## Background
A rental firm hires out photo booths for weddings, company parties and trade fairs. A booth that stands in a corner is missed by half the guests. The firm wants a roaming photo booth robot: a wheeled figure in human shape that an operator steers among the guests by radio. Guests take pictures at its screen and get a print on the spot. Its units go out several times a week, travel by van and get knocked, leaned on and repaired.

## Goals
- Travel at 0.5 m/s or more with 8 kg on a serving tray. The tray also bears a guest's lean of 200 N.
- Work six hours on a charge at 30 prints an hour.
- Keep the whole touch screen between 900 and 1,300 mm above the floor.
- Turn the head at least 40 degrees each way and nod at least 10.
- On an emergency stop, cut all drive, halt within 0.5 m even down a ramp with a full tray, hold there and not tip.
- Let staff push it by hand with a flat battery.
- Let staff reach printer and battery through one opening.

## Constraints
- At most 650 mm wide, 700 deep and 1,800 high; at most 60 kg, equipped, with an empty tray.
- Level indoor floors, ramps of 1 in 12, rooms up to 30 °C.
- No gap over 5 mm at the moving neck.
- It takes the firm's own equipment: a printer of 210 x 240 x 200 mm (5.8 kg, 230 V, 180 W, prints 102 x 152 mm), a tablet of 287 x 209 x 9.3 mm, a camera with a 1/4-20 thread, a computer with VESA 75 holes, and chargers for 25.6 V packs.
- 150 a year, at a middle price.

# The design

## What a party does to it

I budget 48.3 kg equipped. The parts as sized add up to nearer 55 kg, an estimate to be weighed, so I calculate with 55 kg plus 8 kg on the tray.

- **Ramp:** taken as 5 degrees. 63 × 9.81 × sin 5° = 54 N along the slope.
- **Lean:** 200 N on the tray, 230 mm ahead of the body's axis, is 46 N m on the frame.
- **Stop:** braking at floor level pitches a figure whose loaded centre of mass lies about 530 mm up.

## Choices that set the layout

| Question | Chosen | Rejected, and why |
|---|---|---|
| Wheels | two sprung drive wheels, four castors | Rigid drive wheels hang about 8 mm in the air at a ramp's foot (134 × tan 5° × 256/390), with no drive or brake |
| Structure | steel frame under a thin skin | A load-bearing skin is cut by a 230 x 272 doorway and a 166 x 134 hatch, and loads its seams |
| Mast | two uprights, leaning in 10 degrees | A centre column stands where the printer must go |
| Head turning | servo beside a hollow spindle | A servo on the axis blocks the path of the head's leads |
| Skin | vacuum forming | Injection tools for skirt halves 857 mm high can't be paid back at 150 sets a year |

## Grip without tipping

Each 165 mm hub-motor wheel sits on a carrier that slides on two 11.9 mm rods, with 12.5 mm of droop and 8.5 of bump. Four soft springs, 75 mm free and 38.5 fitted, push with 38 N each. With the drive units' own 73 N, the two tyres together carry 225 N on the level. At 1.06 N/mm, 8 mm of droop still leaves 191 N.

Climbing with the tray full and accelerating at 0.5 m/s² takes 54 + 31 = 85 N, or 3.5 N m a wheel before rolling resistance. The motors are rated at 4 N m and peak at 8. At 70 rpm the robot does 0.6 m/s.

Each hub has a spring-applied 4 N m brake: 2 × 4 / 0.0825 = 97 N. That holds the ramp's 54 N. Down the ramp it leaves (97 − 54) / 63 = 0.68 m/s², so the robot stops in about 0.4 m, including 0.1 s for the brakes to close. The tyres need a friction of 97/191 = 0.51 for this.

Spring force also helps to tip the robot over its front castors. Loaded, its 618 N acts about 143 mm behind their nearest contact: 88 N m. The tyres' 225 N, 120 mm behind that contact, takes away 27. The 61 left exceeds the stop's 97 × 0.53 = 51 N m. Over a ramp's crest, where the springs raise the 225 N to 259, 57 are left. With the axle under the body's axis only 46 would be left even on the level, so it sits 66 mm ahead. The price is a thin margin when braking empty in reverse, about 48 against 45 N m on the level. Over a ramp's crest the compressed springs cut the 48 to about 40, so the front castors can lift. The rear castors, chassis and skirt must reach 50 mm farther back; with 259 N on the tyres that adds (540 − 259) × 0.05 = 14 N m.

## Steel bones

A 5 mm chassis plate, two 3 mm decks and 16 mm pillars hold battery, electronics and printer in layers, the heaviest lowest. Two 25 x 25 x 1.5 mm uprights rise past the printer to the waist. A welded torso frame bolts on there.

The arms don't move. Each hides a 25 x 2 mm tube, bolted to the shoulder bar, that carries the tray. Half the lean gives 100 N × 230 mm / 770 mm³ = 30 MPa, even if the booth's post takes nothing; all of it over one arm gives 60.

The 2 mm tray has a 52 mm folded lip. Where the lip ends, 44 mm from the arm's centre, the remaining 120 mm of flat sheet sees 100 × 44 / 80 = 55 MPa. The load sits 54 mm ahead of that strip's middle, and the twist adds 3 × 100 × 54 / (120 × 2²) = 34 MPa of shear. Together that is about 80 MPa, against a yield near 190. But a lean at the lip's end puts 200 × 330/374 = 176 N on the nearer arm, and a full tray 39 more: about 170 MPa, before the notch there. That is too near yield, so the sheet must be 3 mm thick, which brings it to about 77.

## Booth on the chest

The box's lid is fixed to a post on the tray and to a strut from the shoulder bar. It carries camera and fill lights. The box, with the tablet clamped behind its face, draws off forward after four screws, so the tablet can be changed without unmounting the camera.

## Leads and fingers at the neck

- **Pan:** a 48-tooth pinion drives a 60-tooth gear. Two leads pass through the spindle's 14 mm bore. About 2 kg at 0.12 m, brought to 60 degrees/s in 0.2 s, needs 0.15 N m; the drive is rated at 0.8. A 100 N knock at the crown puts about 1 kN on the upper 6805 bearing, whose static rating is about 3 kN.
- **Tilt:** the head's estimated 1.24 kg without its lip, 70 mm above the axis, asks 0.18 N m at 12 degrees, plus acceleration. The lip adds 0.14 kg at most, below the axis, which lessens the 0.18. The drive is rated at 1.0 N m.
- **Gap:** the neck ends in a ball-shaped shroud of 74 mm radius, centred on the tilt axis. A bare straight bore in the head would stand about 20 mm off it at the front edge, and a nod of 20 degrees would bring that hard edge within about 12 mm of the neck tube. So a lip of soft sponge rubber fills the head's mouth down to that edge, and its hollow keeps 76.5 − 74 = 2.5 mm off the ball. The lip would meet the neck tube at a nod of about 13.5 degrees, so nods end at 12. The stop pin lies 5 degrees farther on, where a knock squeezes the lip by about 4 mm. Its two halves are taped in from below, and are peeled out before the head is lifted off.

## Energy, stopping and air

A 25.6 V, 40 Ah lithium iron phosphate pack gives 0.9 × 1,024 / 147 W = 6.3 hours. The stop button cuts wheel drives and servos and lets the brakes close; the computer stays on. A lever inside the door opens both brakes by cable, without power, and locks the drives out.

The main loom climbs the mast; the leads of wheels and printer have loops. A waist fan draws air in under the hem and out behind the box; a second cools the box. I expect the torso to run about 7 K over the room.

## Pieces and how they are made

| Pieces | Material | Process | What it asks of the shape |
|---|---|---|---|
| Skirt (4 mm), torso and arms (3 mm), door | ABS | vacuum formed, trimmed, painted | 1.5 degrees of draft on body and arm halves; seams backed by bonded strips or ribs |
| Head | PVC | rotomoulded in one piece | even 3 mm wall, mould parting through the ears |
| Shroud, collar, neck sleeve, head mount, print chute | PETG | filament printed | a flat face to stand on |
| Lip in the head's mouth | natural sponge rubber | moulded in two halves | a top edge of 1.5 mm, not a feather edge |
| Chassis, mast, torso frame, arm tubes | S235 steel | laser-cut plate, sawn or bent tube; frames welded; powder-coated | vents into closed tubes |
| Decks, tray, box, brackets | 5052 aluminium | laser-cut; folded or rolled where needed; box welded | bend radius of one thickness on folds |
| Carriers, pillars, pan housing, spindle | 6061 aluminium | milled or turned | bores reached from few set-ups |
| Guide rods; pan pinion | 303 stainless; brass | turned and ground; hobbed | plain running length; open teeth |
| Windows, diffuser | acrylic | laser-cut | flat |

Hub motors, castors, servos, bearings, battery, driver, inverter, relays, fans, hinge and lock are bought.

## Building and servicing

The base is built upward to the mast, and the painted skirt is lowered over it. The torso skin is bonded round its frame on the bench, painted, then fitted with arms and neck drive. Four screws through the rear doorway join the halves. Battery, printer, door, head, its lip, tray and box follow.

In service the printer slides out through the rear door, which has a lock. The battery then lifts up and out the same way. The arms unbolt through the back hatch once the tray is off.

## Check against the brief

| Target | Verdict |
|---|---|
| 0.5 m/s with 8 kg | speed met, 0.6 m/s; load missed, as 8 kg of flat things don't fit on the tray |
| 200 N on the tray | not shown beside an arm, about 170 MPa with a full tray; it needs 3 mm sheet, and the notch worked out |
| Six hours | not shown; 6.3 with a new pack and estimated loads, but under six once the pack has lost a twentieth, so it must grow or the draw must fall |
| Screen 900 to 1,300 mm | met, 1,004 to 1,182 |
| Head 40 and 10 degrees | met, 45 and 12 |
| Stop in 0.5 m, hold | about 0.4 m; to be tested on smooth floors |
| No tipping in a stop | met on paper with a full tray, 57 N m against 51 at worst, to be tested; missed empty, in reverse over a ramp's crest, where the front castors can lift |
| Pushed with a flat battery | met, by the brake lever |
| One opening | met; the printer comes out before the battery |
| 650 x 700 x 1,800 mm | met, 573 x 592 x 1,600 |
| 60 kg | about 55 kg; to be weighed |
| Ramps of 1 in 12 | climbing met by calculation, 3.5 N m a wheel against a peak of 8; a stop in reverse over the crest missed, as above |
| Rooms at 30 °C | to be tested |
| Neck gap of 5 mm | met by calculation, 2.5 mm between lip and ball; to be probed |
| Firm's equipment | met for printer and tablet; open for the rest until the firm gives the sizes of camera and computer, and confirms chargers of up to 4 A with a 5.5 x 2.1 mm plug |
| Middle price | not costed; parts and labour must be, at 150 a year |
| Steered by radio | receiver fitted; its range among guests to be tested |
| Travel by van | not shown; lashing points must be added |

Weak spots that can't stay:

- A sideways shove of roughly 40 N at the shoulder lifts one side of the empty robot, and a backward one of 48 / 1.24 = 39 N its front castors; a wider base would need a wider skirt. Both must grow to the 650 mm allowed and get fixed feet at each side, in front and behind to catch a tilt; their reach, and any ballast, must be worked out for a 100 N knock at the crown.
- A nod can still squeeze a fingertip between the head's lip and the neck tube, though the lip is soft; this must be tested before hire.
- Only 44 mm are free between the tray and the booth's box above it, so the tray takes prints or flat snacks, but no glasses. Those 3.1 litres can't hold 8 kg of either. The box must rise by about 100 mm, to a screen top at 1,282 mm, with finger room to the turning head; that hides the chin and makes the robot easier to tip. As filled tumblers stand at about half a kilo a litre, the tray must also grow to about 530 x 210 mm, which with 144 mm above it gives 16 litres.

Weak spots I accept:

- The 50 mm castors take square steps of only about 8 mm empty and 4 mm loaded, so sills need a ramp.
- Another tablet size needs a new box face and frame.
- There is no push handle; staff use the tray or arms.
- Prints come out about 400 mm above the floor, because the printer sits low.

The model that follows doesn't yet have the wider base with its feet, the longer base, the raised box, the larger, thicker tray, the lashing points, or the larger pack or lower draw. Before its release the tipping sums must be repeated within 60 kg, the larger tray's stress worked out, stops and shoves tested, and the neck probed at every angle.

design.py (build123d, millimetres) builds the pieces and their assembly, and ends with product, the parts list, where each made piece names the folder of its shop programs. Its other words: bodies: what moves as one, the first standing still; joins: how the copies of a body hold; joints: a tree, each at 0 in the pose drawn; stops: copies that meet at the end of a range; couples: gears, screws, belts and cables; followers: pushed along until they touch; rolls: how it runs on the floor; springs: their two ends; cables: drawn only; order: each copy with the way it comes from, and how far; show: about six seconds of the product at work; along: threaded on before the wire is fixed; carries: the load of its use; yearly: how many are made in a year; spec: the ratings, loads, sizes and flows of such a product; drives: what moves each axis; tools: tool points with their payload. Part 1 of 4:

FILE: design.py
"""Roaming photo booth robot: sprung two-wheel base, steel mast, formed ABS skin, booth box on the chest, pan-and-tilt head."""

import functools
import math
from bisect import bisect
from itertools import accumulate

from build123d import *


# ---------------------------------------------------------------- Skin
# Skirt: height, half width, half depth, fullness of the section (2 is an ellipse)
SKIRT = [(22, 285, 263, 3.1), (90, 282, 259, 3.1), (160, 276, 251, 3.0), (215, 268, 242, 3.0), (358, 240, 215, 2.8),
         (513, 207, 182, 2.6), (668, 170, 148, 2.5), (822, 127, 109, 2.4), (879, 108, 91, 2.4)]
SKIRT_WALL, HEM_Z = 4, SKIRT[0][0]
DRAFT, BOND_LINE = 1.5, 0.16
# Backing strips inside the seams: width, bond line, radius of their bends, heights of their ends and bends
STRIP_T = 2
SKIRT_STRIP = (40, 0.15, 200, (74.5, 125, 170, 215, 290, 430, 590, 700, 790, 860))
TORSO_STRIP = (24, 0.11, 6, (890, 898, 910, 922, 936, 950, 955, 959, 963, 967, 971, 975, 988, 1008, 1035, 1075, 1122))
SHOULDER_STRIP = (24, 0.15, 8, (1178, 1232, 1241, 1245, 1248, 1253, 1256, 1259))
ARM_RIB_T, ARM_RIB_W, ARM_RIB_END_Y = 12, 6, -157
# Light groove, a smile from the middle of the front to a rounded end: degrees round the skirt, lowest and highest z, depth; all from GROOVE_PROUD over the skirt's face
GROOVE = [(0, 145, 196, 12), (15, 147, 196, 12), (30, 153, 198, 11), (43, 162, 201, 10), (51, 171, 202, 9), (56, 179, 202, 7), (59, 186, 200, 5), (60, 192, 196, 1)]
GROOVE_PROUD, GROOVE_R, GROOVE_FULLNESS = 2, 270, 2.2
BAND_HEIGHT, BAND_THICK, BAND_END = 18, 5, 53  # it follows the groove's floor, so many degrees each way
TRIM_LIP, TRIM_BEAD, TRIM_GRIP = 1.5, 6, 5
# Torso: height, half width, depth of chest, depth of back, fullness of chest and back
TORSO = [(880, 110, 92, 92, 2.4, 2.4), (894, 114, 96, 96, 2.4, 2.4), (922, 115, 97, 97, 2.4, 2.4), (948, 114, 95, 95, 2.4, 2.4),
         (962, 113, 93, 93, 2.4, 2.4), (980, 120, 97, 97, 2.4, 2.6), (1010, 132, 103, 101, 2.5, 3.1), (1050, 141, 108, 102, 2.6, 3.6),
         (1110, 147, 110, 102, 2.8, 3.6), (1170, 148, 104, 101, 3.0, 3.6), (1205, 148, 93, 98, 2.9, 3.5), (1230, 148, 78, 85, 2.7, 3.0),
         (1242, 143, 68, 73, 2.4, 2.5), (1250, 118, 60, 63, 2.2, 2.2), (1262, 72, 51, 52, 2.1, 2.1), (1271, 49, 45, 45, 2.0, 2.0),
         (1282, 43, 43, 43, 2.0, 2.0), (1295, 42, 42, 42, 2.0, 2.0)]
TORSO_WALL, WAIST_Z, NECK_TOP_Z = 3, TORSO[0][0], TORSO[-1][0]
COVER_W, COVER_H, COVER_Z, COVER_Y, COVER_T = 200, 156, 1124, 88, 1.5
COVER_SCREWS = [(x, COVER_Z + z) for x in (-92, 92) for z in (-40, 40)]
HATCH, COVER_STRIP, M3_INSERT_D = (166, 134, 10), (14, 104, 3), 4  # heat-set inserts
STOP_BUTTON_Z = 924
# Cooling: a fan in the waist draws air in under the hem, blows it over the computer and out of the chest, behind the box;
# a second one in the box's lid draws it in through the box's floor. At 20 m3/h each, skirt, torso and box are 5, 7 and 3 K over the room
FAN, FAN_BORE, FAN_HOLES, VENT_W, VENT_PITCH = (60, 60, 25), 57, [(x, y) for x in (-25, 25) for y in (-25, 25)], 5, 10  # 60 mm fan, holes at 50
CHEST_VENTS, CHEST_VENT_LENGTH = [(x, 1110 + VENT_PITCH * k) for x in (-56, 56) for k in range(7)], 68
# Arm, shoulder to fingertips: front or upper rail (y, z), back or lower rail (y, z), outer and inner half thickness
ARM = [(-4, 1241, 4, 1241, 4, 12), (-18, 1238, 18, 1238, 15, 50), (-31, 1229, 31, 1229, 26, 74), (-40, 1213, 40, 1213, 33, 84),
       (-44, 1185, 44, 1185, 36, 84), (-44, 1125, 44, 1125, 37, 66), (-42, 1075, 42, 1075, 37, 41), (-41, 1040, 41, 1040, 37, 37),
       (-40, 1000, 40, 1000, 37, 37), (-39, 960, 39, 950, 37, 37), (-40, 942, 38, 910, 37, 37), (-44, 931, 27, 880, 36, 36),
       (-53, 924, -4, 867, 34, 34), (-70, 920, -55, 865, 33, 32), (-115, 916, -115, 865, 31, 27), (-165, 915, -165, 865, 30, 23),
       (-215, 915, -215, 868, 29, 21), (-248, 916, -248, 862, 38, 28), (-278, 916, -278, 860, 42, 32), (-305, 912, -305, 864, 36, 28),
       (-321, 903, -321, 873, 22, 18), (-327, 891, -327, 885, 4, 4)]
# Thumb, a lobe on the inner side of each wrist: y, highest and lowest z, reach from the arm's middle
THUMB = [(-241, 895, 891, 6), (-236, 901, 885, 17), (-226, 908, 878, 30), (-215, 912, 874, 38), (-205, 912, 874, 40), (-193, 910, 876, 36),
         (-181, 905, 881, 27), (-171, 899, 887, 15), (-167, 895, 891, 6)]
THUMB_FULLNESS, THUMB_BLEND = 2.8, 3
ARM_X, ARM_WALL, SHOULDER_X, HAND_Z = 187, 3, 149, 888
# Head, from its middle to the tip of an ear: x, lowest and highest z, depth of face and back, fullness of chin, brow and back
HEAD = [(0, 1338, 1600, 108, 128, 4.4, 2.6, 2.1), (42, 1341, 1597, 108, 123, 4.4, 2.6, 2.1), (79, 1352, 1584, 106, 108, 4.4, 2.6, 2.1),
        (99, 1367, 1568, 97, 95, 3.6, 2.5, 2.1), (112, 1386, 1551, 84, 83, 2.8, 2.3, 2.0), (123, 1403, 1534, 67, 67, 2.2, 2.1, 2.0),
        (135, 1416, 1522, 53, 53, 2.0, 2.0, 2.0), (146, 1427, 1512, 43, 43, 2.0, 2.0, 2.0), (155, 1438, 1501, 32, 32, 2.0, 2.0, 2.0),
        (161, 1450, 1490, 20, 20, 2.0, 2.0, 2.0), (164, 1460, 1480, 10, 10, 2.0, 2.0, 2.0), (165, 1469, 1471, 1, 1, 2.0, 2.0, 2.0)]
HEAD_WALL = 3
FACE_W, FACE_H, FACE_R, FACE_Z, FACE_Y, FACE_T = 162, 110, 10, 1440, -99, 3
EYE_PITCH, EYE_Z, EYE_D, PUPIL_D = 84, 1451, 31, 23
COLLAR_D, COLLAR_NECK_D, COLLAR_Z, COLLAR_TOP_Z, COLLAR_WALL = 98, 80, 1275, 1337, 2

SHROUD_R, SHROUD_TOP_Z, SHROUD_SPIGOT = 74, 1408, 8
NECK_MOUTH, NECK_BORE, NECK_SLEEVE_TOP_Z = 160, 2 * SHROUD_R + 3, 1388
NECK_SLEEVE_D = NECK_MOUTH - 0.3  # less the bond line
MOUTH_LIP_R, MOUTH_LIP_Z, MOUTH_LIP_TOP_Z = SHROUD_R + 2.5, 1346, 1380  # the soft lip's hollow, about the tilt axis, and its lowest and highest z
STALK_ANGLE, STALK_FLANGE = 126, (18, 2)  # the socket on the back of the head, in degrees from the chin
STALK_BUSH, STALK_HOLE = (10, 12), 10.2  # 1/4-20 UNC, for the optional camera stalk
EYE_BOARD, EYE_BOARD_Y, BOARD_T = (130, 46), -90, 1.6
EYE_SOCKET, LAMP_SOCKET = (8, -8), (0, -29)
# The face is sunk in two steps: a ledge for the window, and behind it a floor for the plate of the head's mount
MOUNT_PLATE, MOUNT_T, MOUNT_PILOT_T, MOUNT_LAYER, MOUNT_BOND = (140, 88, 5), 3, 3.6, 0.3, 0.1
FACE_FLOOR_Y, FACE_OPENING, FACE_DRAFT, FACE_FILLET, EYE_PILOT = EYE_BOARD_Y + MOUNT_T, 83, 5, 1, 2.3
FACE_STEPS = [(FACE_Y + FACE_T, FACE_W + 2, FACE_H + 2, FACE_R + 1), (FACE_FLOOR_Y + MOUNT_BOND, MOUNT_PLATE[0] + 4, MOUNT_PLATE[1] + 4, MOUNT_PLATE[2] + 2)]
EYE_SCREWS = [(x, z) for x in (-61, 61) for z in (-19, 19)]
SONAR_Z, SONAR_D, SONAR_PITCH, SONAR_SCREW_X = 213, 22, 35, 38
POWER_BUTTON_Z, METER_Z, METER_FACE = 190, 138, (52, 31, 5)
METER_DEPTH, METER_PEG_X = 20, 19
POWER_BUTTON_HOLE, PANEL_HOLE = 19.2, 22.3  # 19 mm panel switch; IEC 60947-5-1, 22 mm
BAND_LEAD_ANGLE, BAND_LEAD_RISE, BAND_LEAD_HOLE = 54.5, 2, 10  # a lead hole in each end of the groove
LEAD_HOLE = 18
CHARGE_X, CHARGE_Z, CHARGE_HOLE = -272, 120, 8.2  # low on the right flank

# ---------------------------------------------------------------- Printer door
# Door and frame are laid out square to the skirt's slope, about the point at DOOR_Z
DOOR_W, DOOR_H, DOOR_R, DOOR_Z, DOOR_T, DOOR_GAP = 238, 290, 12, 429, 3.5, 1
FRAME_W, FRAME_H, FRAME_R, DOOR_LIFT = 288, 340, 26, 0.15
FRAME_OPENING, DOOR_FACE = (DOOR_W + 2 * DOOR_GAP, DOOR_H + 2 * DOOR_GAP, DOOR_R + DOOR_GAP), DOOR_LIFT + DOOR_T
DOOR_SEAT = DOOR_FACE + 0.15  # hinge and screw heads lie on primer and paint
DOORWAY, DOORWAY_Z = (230, 272, 8), 427
FRAME_SCREWS = [(x * 131, y * 156) for x in (-1, 0, 1) for y in (-1, 0, 1) if x or y > 0]  # the hinge's screws hold the lower rail
LOCK_HOLE = (19.3, 16.2, 1.6)  # for a 19 x 16 cam lock
SLOT_W, SLOT_H, SLOT_R, SLOT_Z, LOCK_Z = 150, 60, 4, 402, 540
CHUTE_Y, CHUTE_WALL, CHUTE_FALL = 109, 2.5, 12  # a print of 152 lies with its middle 30 inside the sill
PRINT_MOUTH, PRINT_MOUTH_Z = (130, 16, 3), 420
HINGE_Y, HINGE_LENGTH, KNUCKLE_LENGTH, KNUCKLE_D = -(DOOR_H + DOOR_GAP) / 2, 100, 60, 6
LEAF_W, LEAF_T, HINGE_AXIS_Z, HINGE_PIN_D, LEAF_HOLE_XS, LEAF_HOLE_Y = 19, 1.5, 3.5, 3, (-28, 0, 28), 13
DOOR_OPEN, HINGE_STOP = 170, (12, 12, 17)  # it hangs down clear of the printer; width of the hinge's two stop lugs, and their span on the leaf

# ---------------------------------------------------------------- Booth box and tray
BOX_W, BOX_H, BOX_R, BOX_Z, BOX_T = 386, 340, 36, 1135, 1.5
BOX_FRONT_Y, BOX_BACK_Y = -290, -150
BOX_INSIDE_Y = BOX_FRONT_Y + BOX_T
SCREEN_W, SCREEN_H, SCREEN_Z, NOTCH_W, NOTCH_H = 268, 178, 1093, 62, 10
LIGHT_W, LIGHT_H, LIGHT_R, LIGHT_Z, DIFFUSER_T, DIFFUSER_LAP = 364, 92, 28, 1249, 3, 5
BEZEL_D, BEZEL_BODY_D = 60, 50
BEZEL_OUT = [(BEZEL_BODY_D / 2 - 0.7, -12), (BEZEL_BODY_D / 2 - 0.1, -11.4), (BEZEL_BODY_D / 2 - 0.1, 0), (BEZEL_D / 2, 0), (BEZEL_D / 2, 2), (BEZEL_D / 2 - 1, 3)]
BEZEL_IN = [(22, 3), (21, 2), (21, 1), (10, -2), (9, -2), (9, -12)]  # 2 of play round the lens
ALU_T, LID_T = 2, 3  # shelf, post, tray and brackets; the lid, which carries the box
LID_Y, GUSSET_LEG = BOX_BACK_Y - LID_T, 54
GUSSET_SCREWS = [(x * (BOX_W / 2 - 23), BOX_Z + BOX_H / 2 - 23) for x in (-1, 1)]
BOX_TAB, TAB_SCREW_UP = (40, 20.5), 12
TAB_SCREWS = [(x * 137, BOX_Z - BOX_H / 2 + BOX_T + TAB_SCREW_UP) for x in (-1, 1)]  # a driver passes between torso and arm
LID_SCREWS = GUSSET_SCREWS + TAB_SCREWS
BOX_LEAD = (-56, 988)  # in the lid, so that the box draws off without its leads
TABLET = (287, 209, 9.3)  # 13 inch slate
TABLET_KEY_Z, KEY, KEY_STROKE = 1177, (12, 3, 2.5), 0.5  # its power key stands proud by its stroke, and clicks at 0.3
# The frame stands on the box's floor and fills its width. The tablet's pocket and the window that stops the plunger are cut together, so that
# the 1.5 between plunger and key varies by 0.5 at most, and the button is still 1.5 +- 1.1 proud when the plunger lands on the tablet's case
TABLET_PLAY, TABLET_FRAME_W, TABLET_FRAME_TOP = 0.6, BOX_W - 2 * BOX_T - 0.8, 1195
PLUNGER_D, PLUNGER_HOLE, PLUNGER_TRAVEL, PLUNGER_PROUD = 5, 5.3, 2, 3.5
PLUNGER_WINDOW, PLUNGER_STOP_X, E_CLIP, E_CLIP_GROOVE = (18, 12, 1), 181, (7, 3.2, 0.6), 0.65  # DIN 6799, 3.2
KEY_SPRING_D, KEY_SPRING_WIRE, KEY_SPRING_COILS, KEY_SPRING_FREE, KEY_SPRING_FITTED = 6.5, 0.5, 9, 22, PLUNGER_WINDOW[0] - E_CLIP[2]  # 1.5 N at rest
BOX_FAN_AT, BOX_VENTS, BOX_VENT_LENGTH = (120, 1150), [(side * (50 + VENT_PITCH * k), -235) for side in (-1, 1) for k in range(7)], 60
TABLET_FRAME_T, CLAMP_X, CLAMP_HOLES = 10, 166, [(x, y) for x in (-8, 8) for y in (-11, 11)]
CLAMPS = [(-1, SCREEN_Z), (1, SCREEN_Z - 45), (1, SCREEN_Z + 45)]  # side, height
CLAMP_PIVOT, CLAMP_OPEN = (4, 0, 14), 90  # open, the pads are 3.8 outside the tablet and the handles 6.5 inside the wall
TABLET_PORTS = (SCREEN_Z - 60, SCREEN_Z + 60)
SHELF_W, SHELF_Z, SHELF_FRONT_Y, SHELF_TOP_Z, CAMERA_Y = 280, 1203, -256, 1290, -218
SHELF_SCREWS = [(x, 1222) for x in (-100, 100)]
LAMP_BOARD, LAMP_X = (112, 74), 83
LAMP_SCREWS = [(x, z) for x in (-46, 46) for z in (-28, 28)]
TRAY_W, TRAY_Z, TRAY_FRONT_Y, TRAY_BACK_Y = 416, 919, -286, -116
LIP_W, LIP_H, LIP_Y, LIP_RELIEF = 280, 52, -244, 3  # folded down from between the two corners that lie on the hands
TRAY_BOLT_Y, SLEEVE_D, SLEEVE_BORE, SLEEVE_HOLE, SLEEVE_LENGTH, HAND_PAD_T = -268, 10, 7, 10.2, 62, 3
TRAY_SCREW_Y, TRAY_BOSS_LENGTH, TRAY_BOSS_THREAD, TRAY_BOSS_DRILL = -165, 46, 13, 16  # a tapped boss inside each forearm
POST_W, POST_DEPTH, POST_TOP_Z, POST_FOOT = 64, 28, 1200, (48, 38)
POST_SCREWS = [(x, z) for x in (-17, 17) for z in (1020, 1185)]
FOOT_SCREWS = [(x, BOX_BACK_Y - 24) for x in (-13, 13)]
BELT_LEAD = (-46, 902)

# ---------------------------------------------------------------- Base
PLATE_T, HEAVY_T, DECK_T = 4, 6, 3
CHASSIS, CHASSIS_R, CHASSIS_Z, CHASSIS_T = (364, 462), 8, 61, 5
CHASSIS_TOP = CHASSIS_Z + CHASSIS_T
SKIRT_SCREWS = [(side * x, y) for side in (-1, 1) for x, y in ((225, -173), (252, 113))] + [(0, -238), (0, 238)]
FLANGE_T, FLANGE_WIDTH = 8, 32
WHEEL_D, WHEEL_W, TRACK, AXLE_D, AXLE_FLATS = 165, 45, 420, 16, 13
AXLE_Y = -66  # just ahead of the centre of mass with the tray loaded, so that the springs lighten the front castors
AXLE_Z = WHEEL_D / 2
BRAKE_X, BRAKE_COVER, BRAKE_FERRULE = 180, (44, 12), 36  # the fixed cover on each hub, with the seat of its release cable
CARRIER, CARRIER_X, CAP_SCREW_Y, CLAMP_GAP, AXLE_CAP_T = (26, 96, 63), 158, 15, 0.5, 10
CARRIER_Z = AXLE_Z - AXLE_FLATS / 2 + CLAMP_GAP
CARRIER_TOP = CARRIER_Z + CARRIER[2]
CARRIER_FOOT, CARRIER_STEP = 2 * CAP_SCREW_Y + 15, 4  # the foot dips into a notch of the chassis; the ends are stepped up over the buffers
ROD_D, ROD_Y, BUSH_D, BUSH_LENGTH, BUFFER_T, BUMP_STOP = 12, 36, 16, 20, 2, (20, 30)
ROD_PLAY, TOMMY_HOLE, CARRIER_SLOT = 0.1, 5, (AXLE_D + 0.1, AXLE_FLATS - CLAMP_GAP)
ROD_SEAT, SPIGOT_PLAY, SPIGOT_LENGTH, ROD_TOMMY_Z = 9, 0.03, 2.5, 86  # each rod's spigots sit in reamed holes of chassis and deck
RODS = [(x, AXLE_Y + y) for x in (CARRIER_X, -CARRIER_X) for y in (-ROD_Y, ROD_Y)]
PILLAR_D, PILLAR_LENGTH, PILLAR_X, PILLAR_YS = 16, 112, 160, (-125, 75)
PILLARS = [(x, y) for x in (PILLAR_X, -PILLAR_X) for y in PILLAR_YS]
END_THREAD, END_DRILL = 16, 20  # M6 in pillars and rods
DECK_Z = CHASSIS_TOP + PILLAR_LENGTH
DECK_TOP = DECK_Z + DECK_T
PRINTER_DECK_Z = DECK_TOP + PILLAR_LENGTH
PRINTER_DECK_TOP = PRINTER_DECK_Z + DECK_T
# Soft springs with a long preload, 1.06 N/mm and 38 N each: the tyres carry 225 N on the level, and 191 N with the 8 of droop at the foot of a 5 degree ramp
SPRING_D, SPRING_WIRE, SPRING_COILS, SPRING_FREE, SPRING_FITTED = 19, 1.6, 12, 75, DECK_Z - CARRIER_TOP
WHEEL_DROOP, WHEEL_BUMP = CARRIER_Z + CARRIER_STEP - CHASSIS_TOP - BUFFER_T, SPRING_FITTED - BUMP_STOP[1]
CASTORS = [(side * x, y) for side in (1, -1) for x, y in ((148, -200), (170, 190))]  # as far into the corners as they can swivel inside the hem
CASTOR_PAD = (62, 62, 8)
CASTOR_D, CASTOR_TRAIL, CASTOR_HOLES = 50, 14, [(x, y) for x in (-23, 23) for y in (-23, 23)]
CASTOR_SCREWS = [(x + u, y + v) for x, y in CASTORS for u, v in CASTOR_HOLES]
BATTERY, BATTERY_Y, CRADLE_T, CRADLE_WALL, STRAP, STRAP_X = (180, 140, 220), 121, 1.5, 30, (25, 1.5), 42  # with the printer out, it lifts out by the door
BATTERY_STEP, BATTERY_WELL = (30, 40), (BATTERY[0] + 8, BATTERY_Y - BATTERY[1] / 2 - 4)  # its plug's corner; width and front edge of the decks' notches
CRADLE_STUDS = [(x, y) for x in (-72, 72) for y in (-50, 50)]
INVERTER, INVERTER_Y, INVERTER_FEET = (190, 95, 55), -120, [(x, y) for x in (-102, 102) for y in (-30, 30)]
DRIVER_AT, DRIVER_FEET = (0, -97), [(x, y) for x in (-70, 70) for y in (-30, 30)]
CONVERTER_AT, CONVERTER_FEET = (114, -95), [(0, -42), (0, 42)]
FUSE_BLOCKS = {"battery": (118, 150), "switched": (118, 60), "12 V": (-118, 60)}  # one for each rail
FUSE_BLOCK, FUSE_BLOCK_FEET, FUSE_WAYS, FUSE_PITCH, FUSE_STUD_Y, FUSE_TERMINAL_X = (44, 62, 18), [(0, -37), (0, 37)], 4, 9.5, 25, 16
RELAYS_AT, RELAY_FOOT = [(50, 12), (80, 12), (156, 24)], (0, 20)
RESISTOR_AT, RESISTOR_FEET = (64, -24), [(-20, 0), (20, 0)]
RECEIVER_AT, EARTH_AT = (-156, 24), (-130, -100)
# The brakes' hand release stands beside the battery, with its grip just inside the doorway
RELEASE_AT, RELEASE_FEET, RELEASE_PIVOT_Z, RELEASE_LENGTH, RELEASE_SWING = (-137, 148), [(0, -30), (0, 30)], 24, 112, 28
RELEASE_SEATS = [(x, -22, 42) for x in (3.5, -3.5)]
MAIN_BOARD, MAIN_BOARD_AT, MAIN_BOARD_HOLES = (120, 90), (-30, 0), [(x, y) for x in (-55, 55) for y in (-40, 40)]
MAIN_SOCKETS = {"power": (53, 28), "pan": (-42, -38), "tilt": (-30, -38), "head": (-17, -38), "link": (-5, -38), "stop": (53, 5), "lamps": (6, -38), "coils": (22, -38),
                "bus": (40, -38), "radio": (-53, 24), "sonar": (-53, 7), "band": (-53, -10), "left brake": (54, -12), "right brake": (54, -21)}
DECK_SCREWS = [(at[0] + x, at[1] + y) for at, feet in ((DRIVER_AT, DRIVER_FEET), (CONVERTER_AT, CONVERTER_FEET), *((at, FUSE_BLOCK_FEET) for at in FUSE_BLOCKS.values()),
                                                        (RESISTOR_AT, RESISTOR_FEET), (RELEASE_AT, RELEASE_FEET), *((at, [RELAY_FOOT]) for at in RELAYS_AT)) for x, y in feet]
BOARD_POSTS = [(MAIN_BOARD_AT[0] + x, MAIN_BOARD_AT[1] + y) for x, y in MAIN_BOARD_HOLES]
GROMMET_D = 28
DECK_GROMMETS, PRINTER_DECK_GROMMETS = [(112, -12), (-112, -12), (-118, -126)], [(122.5, -30), (-122.5, -30)]
PRINTER, PRINTER_Y, PRINTER_STRAP_Y = (210, 240, 200), -15, 60
DECK_W, DECK_FRONT_Y, DECK_BACK_Y, RUNNER_W = 344, -150, 198, 22

# ---------------------------------------------------------------- Mast, torso frame and arm tubes
TUBE, TUBE_WALL, TUBE_R, MAST_LEAN, MAST_FOOT = 25, 1.5, 2, 10, (40, PILLAR_YS[1] - PILLAR_YS[0] + 26)
MAST_Z, WAIST_PLATE_Z = PRINTER_DECK_TOP + HEAVY_T, WAIST_Z - 2 * PLATE_T
MAST_LENGTH = (WAIST_PLATE_Z - MAST_Z) / math.cos(math.radians(MAST_LEAN))
WAIST_BOLTS = [(x, y) for x in (-40, 40) for y in (-44, 44)]
BELT_SCREWS, M4_INSERT_D = [(x, y) for y in (-70, 70) for x in (-30, 30)], 5
WAIST_FAN_AT, LOOM_SLOT, WAIST_WINDOW = (0, 22), ((0, -31), 56, 22, 8), ((0, 5), 62, 98, 5)
SPINE_X, SHOULDER_Z, NECK_PLATE_Z = 64, 1150, 1213
SPINE_LENGTH, NECK_POST_LENGTH = SHOULDER_Z - TUBE / 2 - WAIST_Z, NECK_PLATE_Z - SHOULDER_Z - TUBE / 2
ARM_TUBE, ARM_TUBE_WALL, ELBOW_R, ARM_TUBE_END_Y, FORMER_Z = 25, 2, 60, -296, 1016
SHOULDER_PLATE, SHOULDER_BOLTS = (60, 64), [(y, z) for y in (-20, 20) for z in (-22, 22)]
SHOULDER_HOLE, KEY_HOLE, SHOULDER_WINDOW, STRUT_WINDOW = 38, 12, (SHOULDER_PLATE[0] + 2, SHOULDER_PLATE[1] + 2, 5), (TUBE + 5, TUBE + 5, 4)
ARM_FLANGE_X, ARM_TUBE_TOP = ARM_X - ARM_TUBE / 2 - HEAVY_T, SHOULDER_Z + SHOULDER_PLATE[1] / 2 - HAND_Z
BAR_LENGTH = 2 * (ARM_FLANGE_X - HEAVY_T)
STRUT_CAP_T = 8
STRUT_LENGTH = -(BOX_BACK_Y + ALU_T) - STRUT_CAP_T - TUBE / 2
COMPUTER, COMPUTER_Z = (115, 112, 38), 1095  # it comes out through the hatch, on its bracket
COMPUTER_SCREWS = [(x, z) for x in (-37.5, 37.5) for z in (-37.5, 37.5)]  # VESA 75
BRACKET_SCREWS, SPINE_PILOT = [(x, z) for x in (-SPINE_X, SPINE_X) for z in (-30, 30)], 3.3

# ---------------------------------------------------------------- Neck
PAN_RANGE, TILT_RANGE, OVERRUN = 45, 12, 5  # the mouth's lip would meet the neck tube at a nod of 13.5
NECK_Z = NECK_PLATE_Z + PLATE_T
BEARING_BORE, BEARING_D, BEARING_W, BEARING_SPAN = 25, 37, 7, 44  # 6805
HOUSING_OUT = [(35.5, 0), (36, 0.5), (36, 5), (23, 5), (23, BEARING_SPAN + 3.5), (22.5, BEARING_SPAN + 4)]
HOUSING_IN = [(17, BEARING_SPAN + 4), (17, BEARING_SPAN), (BEARING_D / 2, BEARING_SPAN), (BEARING_D / 2, 0.5), (BEARING_D / 2 + 0.5, 0)]
HOUSING_SCREWS, HOUSING_DOWELS, DOWEL_D, DOWEL_PLAY = [(x, y) for x in (-28, 28) for y in (-12, 12)], [(-29, 0), (29, 0)], 4, 0.02
DOWEL_SLOT = (6, DOWEL_D + DOWEL_PLAY)  # the second dowel only clocks the housing
SPACER_D, SPACER_BORE, SPACER_LENGTH = 36.9, 33.6, BEARING_SPAN - 2 * BEARING_W
SERVO_LUG, SERVO_HORN, SERVO_HOLES, HORN_HOLES = 3, 16, [(x, y) for x in (-14, 34) for y in (-5, 5)], [(7.5, 0), (0, 7.5), (-7.5, 0), (0, -7.5)]
HORN_PILOT, HORN_SCREW_HOLE = 8, 3.2
MODULE, GEAR_TEETH, PINION_TEETH, GEAR_WIDTH, BACKLASH = 1, 60, 48, 8, 0.1
PINION_Y, GEAR_Z = MODULE * (GEAR_TEETH + PINION_TEETH) / 2, NECK_PLATE_Z - SERVO_LUG - SERVO_HORN - GEAR_WIDTH
GEAR_HUB_D, GEAR_HUB_TOP, GEAR_BORE, SET_SCREW_Z = 56, 25, 22, 16.5
SET_SCREW_WINDOW = (12, 12, 4)  # in the chest, for the key
PAN_PIN_D, PAN_PIN_R, PAN_PIN_DEPTH, PIN_PRESS = 5, 23, 11, 0.03
YOKE_Z, SPINDLE_Z, SPINDLE_BORE, SPINDLE_FLAT, SPINDLE_FLAT_W = 1320, GEAR_Z + GEAR_WIDTH, 14, 10.5, 8
SPINDLE_LENGTH, CLIP_Z, FLAT_Z = YOKE_Z - SPINDLE_Z, NECK_Z - SPINDLE_Z, SET_SCREW_Z - GEAR_WIDTH
GEAR_SEAT, GEAR_SHOULDER = GEAR_BORE / 2 - 0.02, GEAR_HUB_TOP - GEAR_WIDTH
SPINDLE_OUT = [(GEAR_SEAT - 0.5, 0), (GEAR_SEAT, 0.5), (GEAR_SEAT, GEAR_SHOULDER), (12.18, GEAR_SHOULDER), (12.48, GEAR_SHOULDER + 0.3),
               (12.48, CLIP_Z - 1.3), (12.5, CLIP_Z), (12.5, CLIP_Z + BEARING_SPAN), (14.25, CLIP_Z + BEARING_SPAN),
               (14.25, SPINDLE_LENGTH - 6), (22, SPINDLE_LENGTH - 6), (22, SPINDLE_LENGTH), (9.9, SPINDLE_LENGTH), (9.9, SPINDLE_LENGTH + 5), (9.4, SPINDLE_LENGTH + 5.5)]
CLIP_GROOVE_D, CLIP_GROOVE_W = 23.9, 1.3  # DIN 471, 25 mm shaft
YOKE_T, YOKE_X, YOKE_W, YOKE_LAP, YOKE_PILOT, YOKE_SCREWS = 3, 23, 40, 15, 20, [(x, y) for x in (-9, 9) for y in (-15, 15)]
TILT_Z, TILT_PIN_R, TILT_PIN_D, IDLER_D, IDLER_BORE, IDLER_SPACER, IDLER_SPACER_D = 1400, 32, 6, 13, 5.1, 2, 7.5
IDLER_SEAT = IDLER_D - 0.01  # press fit
IDLER_FLANGE, IDLER_PLAY, DRIVER_HOLE = (11, 1), 0.04, 7
IDLER_OUT = [((IDLER_SPACER_D - IDLER_PLAY) / 2 - 0.3, 0), ((IDLER_SPACER_D - IDLER_PLAY) / 2, 0.3), ((IDLER_SPACER_D - IDLER_PLAY) / 2, IDLER_SPACER + ALU_T),
             (IDLER_FLANGE[0] / 2, IDLER_SPACER + ALU_T), (IDLER_FLANGE[0] / 2, IDLER_SPACER + ALU_T + IDLER_FLANGE[1])]
HORN_X, IDLER_X = YOKE_X + SERVO_LUG + SERVO_HORN, -YOKE_X - 1 - IDLER_SPACER
BRACKET_TOP_Z, BRACKET_W, BRACKET_X, BRACKET_TAB, BRACKET_TAB_Y = 1456, 44, (HORN_X + IDLER_X) / 2, (58, 22), -29
HEAD_SCREWS, HEAD_POST, HEAD_RIB, HEAD_PLAY = [(BRACKET_X + x, 1443) for x in (-20, 20)], (15, 9), 4, 0.3

# Clearance holes, and holes for self-clinching nuts
CLEAR = {3: 3.4, 4: 4.5, 5: 5.5, 6: 6.6, 8: 9}
CLINCH_HOLE = {3: 4.2, 4: 5.4, 5: 6.4, 6: 8.7}
WASHER_D, WASHER_T = 17, 3  # DIN 7349, M6


# ================================================================ Smooth skins
class Skin:
    """One side of a smooth body. A row (u0, v0, u1, v1, rise, n0, n1) is a half section that stands on the parting plane
    between two points; n0 and n1 are its fullness at those points. Places on it go by s, along the rows, and the angle t."""

    def __init__(self, rows, parting, side, draft=0.0):
        self.rows, self.parting, self.side, self.lean = rows, parting, side, math.tan(math.radians(draft))
        steps = [max(math.dist(a[:2], b[:2]), math.dist(a[2:4], b[2:4])) for a, b in zip(rows, rows[1:])]
        rates = [[(v - u) / h for u, v in zip(a, b)] for a, b, h in zip(rows, rows[1:], steps)]
        self.slopes = [rates[0], *([2 * p * q / (p + q) if p * q > 0 else 0 for p, q in zip(a, b)] for a, b in zip(rates, rates[1:])), rates[-1]]
        self.runs = [0, *accumulate(steps)]
        self.length = self.runs[-1]
        self.outward = 1
        self.outward = math.copysign(1, self.normal(self.length / 2, math.pi / 2).dot(parting.z_dir) * side)

    def row(self, s):
        if not 0 < s < self.length:
            k = -(s > 0)
            return [v + slope * (s - self.runs[k]) for v, slope in zip(self.rows[k], self.slopes[k])]
        k = bisect(self.runs, s) - 1
        h = self.runs[k + 1] - self.runs[k]
        f = (s - self.runs[k]) / h
        return [(1 - f) ** 2 * ((1 + 2 * f) * a + f * h * p) + f * f * ((3 - 2 * f) * b + (f - 1) * h * q)
                for a, b, p, q in zip(self.rows[k], self.rows[k + 1], self.slopes[k], self.slopes[k + 1])]

    def point(self, s, t, lift=0.0):
        u0, v0, u1, v1, rise, n0, n1 = self.row(s)
        n = n0 if t < math.pi / 2 else n1
        r = (abs(math.cos(t)) ** n + abs(math.sin(t)) ** n) ** (-1 / n)
        high = rise * r * math.sin(t)
        f = r * math.cos(t) * (0.5 - self.lean * high / math.hypot(u1 - u0, v1 - v0))
        at = self.parting.from_local_coords(((u0 + u1) / 2 + (u0 - u1) * f, (v0 + v1) / 2 + (v0 - v1) * f, high * self.side))
        return at + self.normal(s, t) * lift if lift else at

    def normal(self, s, t):
        along, across = self.point(s + 0.5, t) - self.point(s - 0.5, t), self.point(s, t + 0.01) - self.point(s, t - 0.01)
        return along.cross(across).normalized() * self.outward

    def run_at(self, z):
        return solve(lambda s: self.point(s, 0).Z - z, -60, self.length + 60)

    def spot(self, x, z, lift=0.0):
        """The plane that touches the skin at x, z, with its x level."""
        s = self.run_at(z)
        t = solve(lambda t: self.point(s, t).X - x, 0, math.pi)
        normal = self.normal(s, t)
        return Plane(self.point(s, t, lift), x_dir=Vector(0, 0, 1).cross(normal), z_dir=normal)

    def contour(self, z, lift, count=24):
        """Points (x, y) of the level line at z, on the surface that lies lift off the skin."""
        s, turns = self.run_at(z), [math.pi * k / count for k in range(count + 1)]
        spots = [(self.point(s, t), self.normal(s, t)) for t in turns]
        return [(p.X + n.X * lift / (1 - n.Z ** 2), (p.Y + n.Y * lift / (1 - n.Z ** 2)) * (0 < k < count)) for k, (p, n) in enumerate(spots)]

    def arch(self, s, lift, past, flat):
        points = [self.point(s, -past + (math.pi + 2 * past) * k / 24, lift) for k in range(25)]
        if flat:  # an end section, which is capped
            across = (self.point(s, math.pi) - self.point(s, 0)).cross(self.point(s, math.pi / 2) - self.point(s, 0)).normalized()
            points = [p - across * (p - points[0]).dot(across) for p in points]
        return Edge.make_spline(points, parameters=list(range(25)))

    def body(self, lift=0.0, span=None, count=20, past=0.0):
        """The solid under the surface that lies lift off the skin; past carries it over the parting."""
        s0, s1 = span or (0, self.length)
        sections = []
        for k in range(count):
            f, end = k / (count - 1), k in (0, count - 1)
            s = s0 + (s1 - s0) * (0.2 * f + 0.4 * (1 - math.cos(math.pi * f)))  # closer toward the ends, where a loft strays
            arch = self.arch(s, lift, past, end)
            sections.append(Wire([arch, Edge.make_line(arch @ 1, arch @ 0)]))
        return Solid.make_loft(sections)

    def whole(self, other, lift, count):
        """The solid of this side and the other one, whose rows follow each other along x, with no edge at the parting."""
        sections = []
        for k in range(count):
            s = self.length * k / (count - 1)
            points = [self.point(s, math.pi * n / 24, lift) for n in range(24)] + [other.point(s, math.pi * n / 24, lift) for n in range(24, 0, -1)]
            if k in (0, count - 1):
                points = [Vector(points[0].X, p.Y, p.Z) for p in points]
            sections.append(Wire([Edge.make_spline(points[-3:] + points[:-3], periodic=True, parameters=list(range(49)))]))
        return Solid.make_loft(sections)


class Hollow(Skin):
    """A skin that is wrapped round another one and sunk into it. Its u runs round the host, from the middle, on a circle of that radius; v is the height."""

    def __init__(self, rows, host, radius, proud):
        self.host, self.radius, self.proud = host, radius, proud
        self.levels = [(z, host.run_at(z)) for z in (min(r[1] for r in rows), max(r[3] for r in rows))]
        super().__init__(rows, host.parting, -host.side)

    def point(self, s, t, lift=0.0):
        flat, ((z0, s0), (z1, s1)) = super().point(s, t), self.levels
        at = self.host.point(s0 + (s1 - s0) * (flat.Z - z0) / (z1 - z0), math.pi / 2 + flat.X / self.radius, self.proud - flat.Y)
        return at + self.normal(s, t) * lift if lift else at

    def run_round(self, degrees):
        return solve(lambda s: self.row(s)[0] - self.radius * math.radians(degrees), 0, self.length)

    def turn_at(self, s, rise):
        """The angle t of the place that lies rise over the deepest line."""
        middle = Skin.point(self, s, math.pi / 2).Z
        return solve(lambda t: Skin.point(self, s, t).Z - middle - rise, 0, math.pi)


def solve(miss, low, high):
    rising = miss(high) > miss(low)
    for _ in range(32):
        middle = (low + high) / 2
        low, high = (low, middle) if (miss(middle) > 0) == rising else (middle, high)
    return middle


def upright(rows, side):
    """Front (side 1) or back (side -1) of a body of rows (z, half width, depth, fullness)."""
    return Skin([(-a, z, a, z, b, n, n) for z, a, b, n in rows], Plane.XZ, side, DRAFT)


FRONT, BACK, LEFT, RIGHT = 1, -1, 1, -1  # the robot's own left is +x
skirt = {side: upright(SKIRT, side) for side in (FRONT, BACK)}
torso = {FRONT: upright([(r[0], r[1], r[2], r[4]) for r in TORSO], FRONT), BACK: upright([(r[0], r[1], r[3], r[5]) for r in TORSO], BACK)}
groove = Hollow([(u, low, u, high, depth, GROOVE_FULLNESS, GROOVE_FULLNESS) for turn, low, high, depth in [(-r[0], *r[1:]) for r in GROOVE[:0:-1]] + GROOVE
                 for u in [GROOVE_R * math.radians(turn)]], skirt[FRONT], GROOVE_R, GROOVE_PROUD)
head_rows = [(-r[0], *r[1:]) for r in HEAD[:0:-1]] + HEAD
face = Skin([(x, low, x, high, depth, chin, brow) for x, low, high, depth, _, chin, brow, _ in head_rows], Plane.XZ, FRONT)
skull = Skin([(x, low, x, high, depth, n, n) for x, low, high, _, depth, _, _, n in head_rows], Plane.XZ, BACK)


def arm_skin(side, inner):
    """A half of the arm that lies toward +x (side 1) or -x of its parting."""
    return Skin([(*r[:4], r[5] if inner else r[4], 2.1, 2.1) for r in ARM], Plane.YZ, side, DRAFT)


def block(x, y, z):
    """A plain solid between pairs of limits."""
    return Solid.make_box(abs(x[1] - x[0]), abs(y[1] - y[0]), abs(z[1] - z[0]), Plane((min(x), min(y), min(z))))


def front_plane(y):
    """A sketch plane seen from the front: its axes are x and z, and it extrudes toward -y."""
    return Plane.XZ.offset(-y)


@functools.cache
def skirt_form(side, lift=0.0, beyond=0.0):
    """The skirt's half as a solid, with the light groove sunk in the front."""
    skin = skirt[side]
    with BuildPart() as form:
        add(skin.body(lift, (-beyond, skin.length + beyond), 30, past=0.06 * bool(lift)))
        if side == FRONT:
            add(groove.body(-lift, count=72), mode=Mode.SUBTRACT)
    return form.part


@functools.cache
def torso_form(side, lift=0.0, beyond=0.0):
    """The torso's half as a solid, with the cover's flat recess sunk in the back."""
    skin = torso[side]
    with BuildPart() as form:
        add(skin.body(lift, (-beyond, skin.length + beyond), 80, past=0.06 * bool(lift)))
        if side == BACK:
            for y, more in ((COVER_Y + lift, 4 - lift), (COVER_Y + 24 + lift, 44 - lift)):
                with BuildSketch(front_plane(y)):
                    with Locations((0, COVER_Z)):
                        RectangleRounded(COVER_W + more, COVER_H + more, 4 + more / 2)
            loft(mode=Mode.SUBTRACT)
    return form.part


@functools.cache
def arm_form(side, inner, lift=0.0):
    """An arm's half as a solid; the inner one has the thumb, and a flat pad that lies against the torso."""
    with BuildPart() as form:
        add(arm_skin(side, inner).body(lift, count=96, past=0.15 * bool(lift)))
        if inner:
            thumb = Skin([(y, high, y, low, reach, THUMB_FULLNESS, THUMB_FULLNESS) for y, high, low, reach in THUMB], Plane.YZ, side, DRAFT)
            add(thumb.body(lift, count=28) & block((side * 8, side * 100), (-400, 0), (800, 1000)))
            fillet(form.edges().sort_by_distance(thumb.point(thumb.length / 2, math.pi / 2))[0], THUMB_BLEND - lift)
            add(block((side * (ARM_X - SHOULDER_X + lift), side * 100), (-100, 100), (1000, 1300)), mode=Mode.SUBTRACT)
    return form.part


@functools.cache
def head_form(lift=0.0):
    """The head with both ears as one solid, and the steps sunk in its face."""
    steps = []
    for y, w, h, r in FACE_STEPS:
        with BuildPart() as step:
            with BuildSketch(front_plane(y - lift)):
                with Locations((0, FACE_Z)):
                    RectangleRounded(w - 2 * lift, h - 2 * lift, r - lift)
            extrude(amount=30, taper=-FACE_DRAFT)
            fillet(step.faces().sort_by(Axis.Y)[-1].edges(), FACE_FILLET - lift)
        steps.append(step.part)
    with BuildPart() as form:
        add(face.whole(skull, lift, 61))
        for step in steps:
            add(step, mode=Mode.SUBTRACT)
    return form.part


# ================================================================ Sketch helpers
BASE = (Align.CENTER, Align.CENTER, Align.MIN)
TOP = (Align.CENTER, Align.CENTER, Align.MAX)


def arcs(points):
    """Arcs through each three points in turn."""
    return [Edge.make_three_point_arc(*points[k:k + 3]) for k in range(0, len(points) - 2, 2)]


def skirt_section(z, lift):
    """The skirt's level section at z, lift off its face."""
    return Face(Wire(arcs(skirt[FRONT].contour(z, lift)) + arcs(skirt[BACK].contour(z, lift))))


def folded(plane, points, t):
    """The section of a sheet t thick whose middle runs through the points; every bend has an inner radius of t."""
    with BuildSketch(plane) as section:
        with BuildLine():
            FilletPolyline(*points, radius=1.5 * t)
        trace(line_width=t)
    return section.sketch.clean()


def turned(profile):
    """The half section of a round piece, from points (radius, z)."""
    return Plane.XZ * Face(Wire.make_polygon(profile))


def spur_outline(teeth):
    """Involute teeth of 20 degrees, with one tooth on +x."""
    pitch, pressure = MODULE * teeth / 2, math.radians(20)
    base, root, tip = pitch * math.cos(pressure), pitch - 1.25 * MODULE, pitch + MODULE
    involute = lambda angle: math.tan(angle) - angle
    half = lambda r: (math.pi * MODULE / 2 - BACKLASH) / (2 * pitch) + involute(pressure) - involute(math.acos(min(base / r, 1)))
    polar = lambda r, angle: (r * math.cos(angle), r * math.sin(angle))
    edges = []
    for k in range(teeth):
        middle, step = 2 * math.pi * k / teeth, 2 * math.pi / teeth
        up, down = ([polar(r, middle + way * half(r)) for r in (root, pitch, tip)] for way in (-1, 1))
        edges += [*arcs(up), Edge.make_line(up[-1], down[-1]), *arcs(down[::-1]), Edge.make_line(down[0], polar(root, middle + step - half(root)))]
    return Face(Wire(edges))


def circles(points, d):
    """Holes in the open sketch."""
    with Locations(*points):
        Circle(d / 2, mode=Mode.SUBTRACT)


def window(at, w, h, r):
    """A cut-out in the open sketch."""
    with Locations(at):
        RectangleRounded(w, h, r, mode=Mode.SUBTRACT)


def drill(places, d, depth):
    """Holes in the open part, depth to each side of every place."""
    with Locations(*places):
        Cylinder(d / 2, 2 * depth, mode=Mode.SUBTRACT)


def blind_thread(place, d, pitch, thread, depth):
    """A tapped hole in the open part, with the tap drill's point."""
    core = (d - pitch) / 2
    profile = [(0, 1), (d / 2, 1), (d / 2, -thread), (core, -thread), (core, -depth), (0, -depth - 0.6 * core)]
    add(place * Solid.revolve(turned(profile), 360, Axis.Z), mode=Mode.SUBTRACT)


def facing(at, way):
    """A place at a point, with its z along way."""
    return Plane(at, z_dir=way).location


def on_front(points, y, way=-1):
    """Places at points (x, z) of an upright plane, with their z toward -y, or +y."""
    return [facing((x, y, z), (0, way, 0)) for x, z in points]


def on_level(points, z, way=1):
    """Places at points (x, y) of a level plane, with their z up, or down."""
    return [facing((x, y, z), (0, 0, way)) for x, y in points]


def moved(points, x=0, y=0):
    return [(u + x, v + y) for u, v in points]


# ================================================================ Shells
# Skirt, torso and arms are vacuum-formed ABS. A strip or rib that is bonded behind each seam lines the halves up and carries the joint in shear;
def trim_parting(plane):
    """Takes the bond line off the open half shell."""
    add(plane * Solid.make_box(3000, 3000, BOND_LINE, Plane((-1500, -1500, -BOND_LINE / 2))), mode=Mode.SUBTRACT)


def sonar_place(x=0.0, lift=0.0):
    return skirt[FRONT].spot(0, SONAR_Z, lift).location * Pos(x, 0, 0)


def band_lead_place(side):
    s = groove.run_round(side * BAND_LEAD_ANGLE)
    t = groove.turn_at(s, BAND_LEAD_RISE)
    return Plane(groove.point(s, t), x_dir=groove.normal(s, t).cross(Vector(0, 0, 1)), z_dir=-groove.normal(s, t)).location


def meter_place(x=0.0):
    return skirt[BACK].spot(0, METER_Z).location * Pos(x, 0, 0)


def charge_place():
    return skirt[BACK].spot(CHARGE_X, CHARGE_Z).location


@functools.cache
def door_plane():
    return skirt[BACK].spot(0, DOOR_Z)


@functools.cache
def on_door(x, y, lift=0.0):
    """The place on the skirt that lies under the point (x, y) of the door's plane."""
    plane, z = door_plane(), DOOR_Z + y
    for _ in range(3):
        z += y - plane.to_local_coords(skirt[BACK].spot(-x, z).origin).Y
    return skirt[BACK].spot(-x, z, lift).location


def frame_screw_places(lift):
    return [on_door(x, y, lift) for x, y in FRAME_SCREWS]


def hinge_place():
    """Under the middle of the hinge, with x along it."""
    return on_door(0, HINGE_Y, DOOR_SEAT)

def leaf_screw_places(way, lift):
    """On the door's leaf (way 1) or the frame's (-1), lift off the skirt."""
    return [hinge_place() * Pos(x, way * LEAF_HOLE_Y, lift - DOOR_SEAT) for x in LEAF_HOLE_XS]


def frame_insert_places():
    return frame_screw_places(0) + leaf_screw_places(-1, -0.1)


def make_skirt_front():
    with BuildPart() as shell:
        add(skirt_form(FRONT))
        add(skirt_form(FRONT, -SKIRT_WALL, 5), mode=Mode.SUBTRACT)
        trim_parting(Plane.XZ)
        drill([sonar_place(side * SONAR_PITCH / 2) for side in (-1, 1)], SONAR_D + 0.5, 12)
        drill([sonar_place(side * SONAR_SCREW_X) for side in (-1, 1)], CLEAR[3], 8)
        drill([band_lead_place(side) for side in (LEFT, RIGHT)], BAND_LEAD_HOLE, 12)
    return shell.part


def make_skirt_back():
    with BuildPart() as shell:
        add(skirt_form(BACK))
        add(skirt_form(BACK, -SKIRT_WALL, 5), mode=Mode.SUBTRACT)
        trim_parting(Plane.XZ)
        with BuildSketch(front_plane(300)):
            with Locations((0, DOORWAY_Z)):
                RectangleRounded(*DOORWAY)
        extrude(amount=200, mode=Mode.SUBTRACT)
        drill(frame_insert_places(), M3_INSERT_D, 8)
        drill([skirt[BACK].spot(0, POWER_BUTTON_Z)], POWER_BUTTON_HOLE, 8)
        drill([meter_place()], PANEL_HOLE, 8)
        drill([charge_place()], CHARGE_HOLE, 8)
        drill([meter_place(side * METER_PEG_X) for side in (-1, 1)], CLEAR[3], 8)
    return shell.part


def torso_half(side):
    """The bare half shell, notched at both sides for the shoulder bar; the arms' screws pass through the small holes from inside."""
    with BuildPart() as shell:
        add(torso_form(side))
        add(torso_form(side, -TORSO_WALL, 5), mode=Mode.SUBTRACT)
        trim_parting(Plane.XZ)
        with BuildSketch(Plane.YZ):
            with Locations((0, SHOULDER_Z)):
                Circle(SHOULDER_HOLE / 2)
            with Locations(*moved(SHOULDER_BOLTS, y=SHOULDER_Z)):
                Circle(KEY_HOLE / 2)
        extrude(amount=SHOULDER_X + 5, both=True, mode=Mode.SUBTRACT)
    return shell.part


def make_torso_front():
    with BuildPart() as shell:
        add(torso_half(FRONT))
        with BuildSketch(front_plane(-60)):
            with Locations((0, SHOULDER_Z)):
                RectangleRounded(*STRUT_WINDOW)
            with Locations((0, GEAR_Z + SET_SCREW_Z)):
                RectangleRounded(*SET_SCREW_WINDOW)
            with Locations(*CHEST_VENTS):
                SlotOverall(CHEST_VENT_LENGTH, VENT_W)
        extrude(amount=80, mode=Mode.SUBTRACT)
        drill([torso[FRONT].spot(*BELT_LEAD)], LEAD_HOLE, 8)
    return shell.part


def make_torso_back():
    with BuildPart() as shell:
        add(torso_half(BACK))
        with BuildSketch(front_plane(COVER_Y + 5)):
            with Locations((0, COVER_Z)):
                RectangleRounded(*HATCH)
        extrude(amount=20, mode=Mode.SUBTRACT)
        drill(on_front(COVER_SCREWS, COVER_Y), CLEAR[3], 5)
        drill([torso[BACK].spot(0, STOP_BUTTON_Z)], PANEL_HOLE, 8)
    return shell.part


def arm_half(side, inner):
    with BuildPart() as shell:
        add(arm_form(side, inner))
        add(arm_form(side, inner, -ARM_WALL), mode=Mode.SUBTRACT)
        trim_parting(Plane.YZ)
        drill([(0, TRAY_BOLT_Y, HAND_Z), (0, TRAY_SCREW_Y, TRAY_Z)], SLEEVE_D + 0.4, 40)
        if inner:
            with BuildSketch(Plane.YZ.offset(side * (ARM_X - SHOULDER_X))):
                with Locations((0, SHOULDER_Z)):
                    RectangleRounded(*SHOULDER_WINDOW)
            extrude(amount=ARM_WALL + 1, both=True, mode=Mode.SUBTRACT)
    return shell.part


def make_left_arm_outer():
    return arm_half(LEFT, False)


def make_left_arm_inner():
    return arm_half(RIGHT, True)


def make_right_arm_outer():
    return arm_half(RIGHT, False)


def make_right_arm_inner():
    return arm_half(LEFT, True)


def strip_line(skin, wall, width, gap, heights):
    """Points (x, z) on the middle of a strip whose edges lie against the inside of a shell, across its left seam."""
    points = []
    for z in heights:
        def edge(s):
            return skin.point(s, solve(lambda t: -skin.point(s, t).Y - width / 2, math.pi / 2, math.pi), -wall - gap - STRIP_T / 2)
        at = edge(solve(lambda s: edge(s).Z - z, 0, skin.length))
        points.append((round(at.X, 1), z))
    return points


SEAMS = {"skirt": (skirt[FRONT], SKIRT_WALL, *SKIRT_STRIP), "torso": (torso[FRONT], TORSO_WALL, *TORSO_STRIP), "shoulder": (torso[FRONT], TORSO_WALL, *SHOULDER_STRIP)}


def seam_strip(skin, wall, width, gap, radius, heights):
    with BuildPart() as strip:
        with BuildSketch(Plane.XZ) as section:
            with BuildLine():
                FilletPolyline(*strip_line(skin, wall, width, gap, heights), radius=radius + STRIP_T / 2)
            trace(line_width=STRIP_T)
        extrude(section.sketch.clean(), width / 2, both=True)
    return strip.part


def make_skirt_strip():
    return seam_strip(*SEAMS["skirt"])


def make_torso_strip():
    return seam_strip(*SEAMS["torso"])


def make_shoulder_strip():
    return seam_strip(*SEAMS["shoulder"])


def arm_rail(lift, end_y):
    """Points (y, z) along an arm's seam, lift off its face: from the wrist up the front, over the shoulder and down the back."""
    skin, rails = arm_skin(LEFT, False), []
    for t in (0, math.pi):
        end = solve(lambda s: skin.point(s, t).Y - end_y, skin.runs[13], skin.length)
        runs = [*skin.runs[2:15], end]
        rails.append([skin.point(s, t, lift) for a, b in zip(runs, runs[1:]) for s in (a, (a + b) / 2)] + [skin.point(end, t, lift)])
    return [(p.Y, p.Z) for p in (*rails[0][::-1], Vector(0, 0, ARM[0][1] + lift), *rails[1])]


def make_arm_rib():
    outer, inner = (arm_rail(-ARM_WALL - gap, ARM_RIB_END_Y) for gap in (0.9, 0.9 + ARM_RIB_W))
    with BuildPart() as rib:
        with BuildSketch():
            add(Face(Wire([*arcs(outer), Edge.make_line(outer[-1], inner[-1]), *arcs(inner[::-1]), Edge.make_line(inner[0], outer[0])])))
        extrude(amount=ARM_RIB_T, dir=(0, 0, 1))
    return rib.part


def make_arm_former():
    skin = arm_skin(LEFT, False)
    s = solve(lambda s: skin.point(s, 0).Z - FORMER_Z - FLANGE_T / 2, 0, 300)
    rim = [(p.X * (0 < k < 12), p.Y) for k in range(13) for p in [skin.point(s, math.pi * k / 12, -ARM_WALL - 0.3)]]
    with BuildPart() as former:
        with BuildSketch():
            add(Face(Wire([*arcs(rim), Edge.make_line(rim[-1], rim[0])])))
            Circle(ARM_TUBE / 2 + 0.1, mode=Mode.SUBTRACT)
            Rectangle(1, 100, mode=Mode.SUBTRACT)
            with Locations(*((0, side * (abs(rim[0][1]) - 0.7)) for side in (-1, 1))):  # notches for the rib
                Rectangle(ARM_RIB_T + 0.3, 2 * ARM_RIB_W + 0.4, mode=Mode.SUBTRACT)
        extrude(amount=FLANGE_T, dir=(0, 0, 1))
    return former.part


def make_skirt_flange():
    with BuildPart() as flange:
        with BuildSketch():
            add(skirt_section(CHASSIS_TOP + FLANGE_T, -SKIRT_WALL - 0.2))
            add(skirt_section(CHASSIS_TOP + FLANGE_T, -SKIRT_WALL - FLANGE_WIDTH), mode=Mode.SUBTRACT)
            circles(SKIRT_SCREWS, 6)  # heat-set inserts M5
            for x, y in CASTORS:  # clear of the castors' screws
                window((x, y), 54, 54, 4)
            for side in (LEFT, RIGHT):  # it is lowered past the tyres
                window((side * TRACK / 2, AXLE_Y), WHEEL_W + 6, WHEEL_D + 6, 13)
        extrude(amount=FLANGE_T, dir=(0, 0, 1))
    return flange.part


def make_belt_flange():
    with BuildPart() as flange:  # its edge flares with the wall that it is bonded to
        for z in (0, FLANGE_T - 1, FLANGE_T):
            outer, inner = torso[FRONT].contour(WAIST_Z + min(z, FLANGE_T - 1), -TORSO_WALL - 0.2, 16), torso[FRONT].contour(WAIST_Z, -30, 16)
            with BuildSketch(Plane.XY.offset(z)):
                add(Face(Wire([*arcs(outer), Edge.make_line(outer[-1], inner[-1]), *arcs(inner[::-1]), Edge.make_line(inner[0], outer[0])])))
        loft(ruled=True)
        Box(300, 2, 3 * FLANGE_T, mode=Mode.SUBTRACT)
        drill(on_level(BELT_SCREWS[:2], 0), M4_INSERT_D, FLANGE_T)
    return flange.part


def make_cover_strip():
    with BuildPart() as strip:  # backs the wall beside the hatch, for the cover's inserts
        with BuildSketch():
            RectangleRounded(*COVER_STRIP)
            circles([(0, z - COVER_Z) for _, z in COVER_SCREWS[:2]], M3_INSERT_D)
        extrude(amount=FLANGE_T)
    return strip.part


def make_back_cover():
    with BuildPart() as cover:
        with BuildSketch():
            RectangleRounded(COVER_W, COVER_H, 4)
            circles(moved(COVER_SCREWS, y=-COVER_Z), CLEAR[3])
        extrude(amount=COVER_T)
    return cover.part


# ================================================================ Printer door
@functools.cache
def door_form(lift):
    """The skirt's back round the door, lift off its face, as a solid under the door's plane."""
    skin = skirt[BACK]
    span = (skin.run_at(DOOR_Z - FRAME_H / 2 - 60), skin.run_at(DOOR_Z + FRAME_H / 2 + 60))
    return skin.body(lift, span, 16).transform_shape(door_plane().forward_transform)


def door_panel(w, h, r):
    """A formed panel of that outline that lies on the skirt's back."""
    with BuildPart() as panel:
        with BuildSketch():
            RectangleRounded(w, h, r)
        extrude(amount=60, both=True)
        add(door_form(DOOR_FACE), mode=Mode.INTERSECT)
        add(door_form(DOOR_LIFT), mode=Mode.SUBTRACT)
    return panel.part


def in_door(places):
    """Places on the robot, in the coordinates of door and frame."""
    return [door_plane().location.inverse() * place for place in places]


def lock_place():
    return skirt[BACK].spot(0, LOCK_Z, DOOR_FACE).location


def door_cut_outs():
    """The print slot and the lock's hole."""
    slot, lock = (place.position.Y for place in in_door([skirt[BACK].spot(0, SLOT_Z).location, lock_place()]))
    with BuildSketch() as hole:
        Circle(LOCK_HOLE[0] / 2)
        Rectangle(LOCK_HOLE[1], 2 * LOCK_HOLE[0], mode=Mode.INTERSECT)
        fillet([corner for corner in hole.vertices() if abs(corner.Y) > 1], LOCK_HOLE[2])
    return Pos(0, slot) * RectangleRounded(SLOT_W, SLOT_H, SLOT_R), Pos(0, lock) * hole.sketch
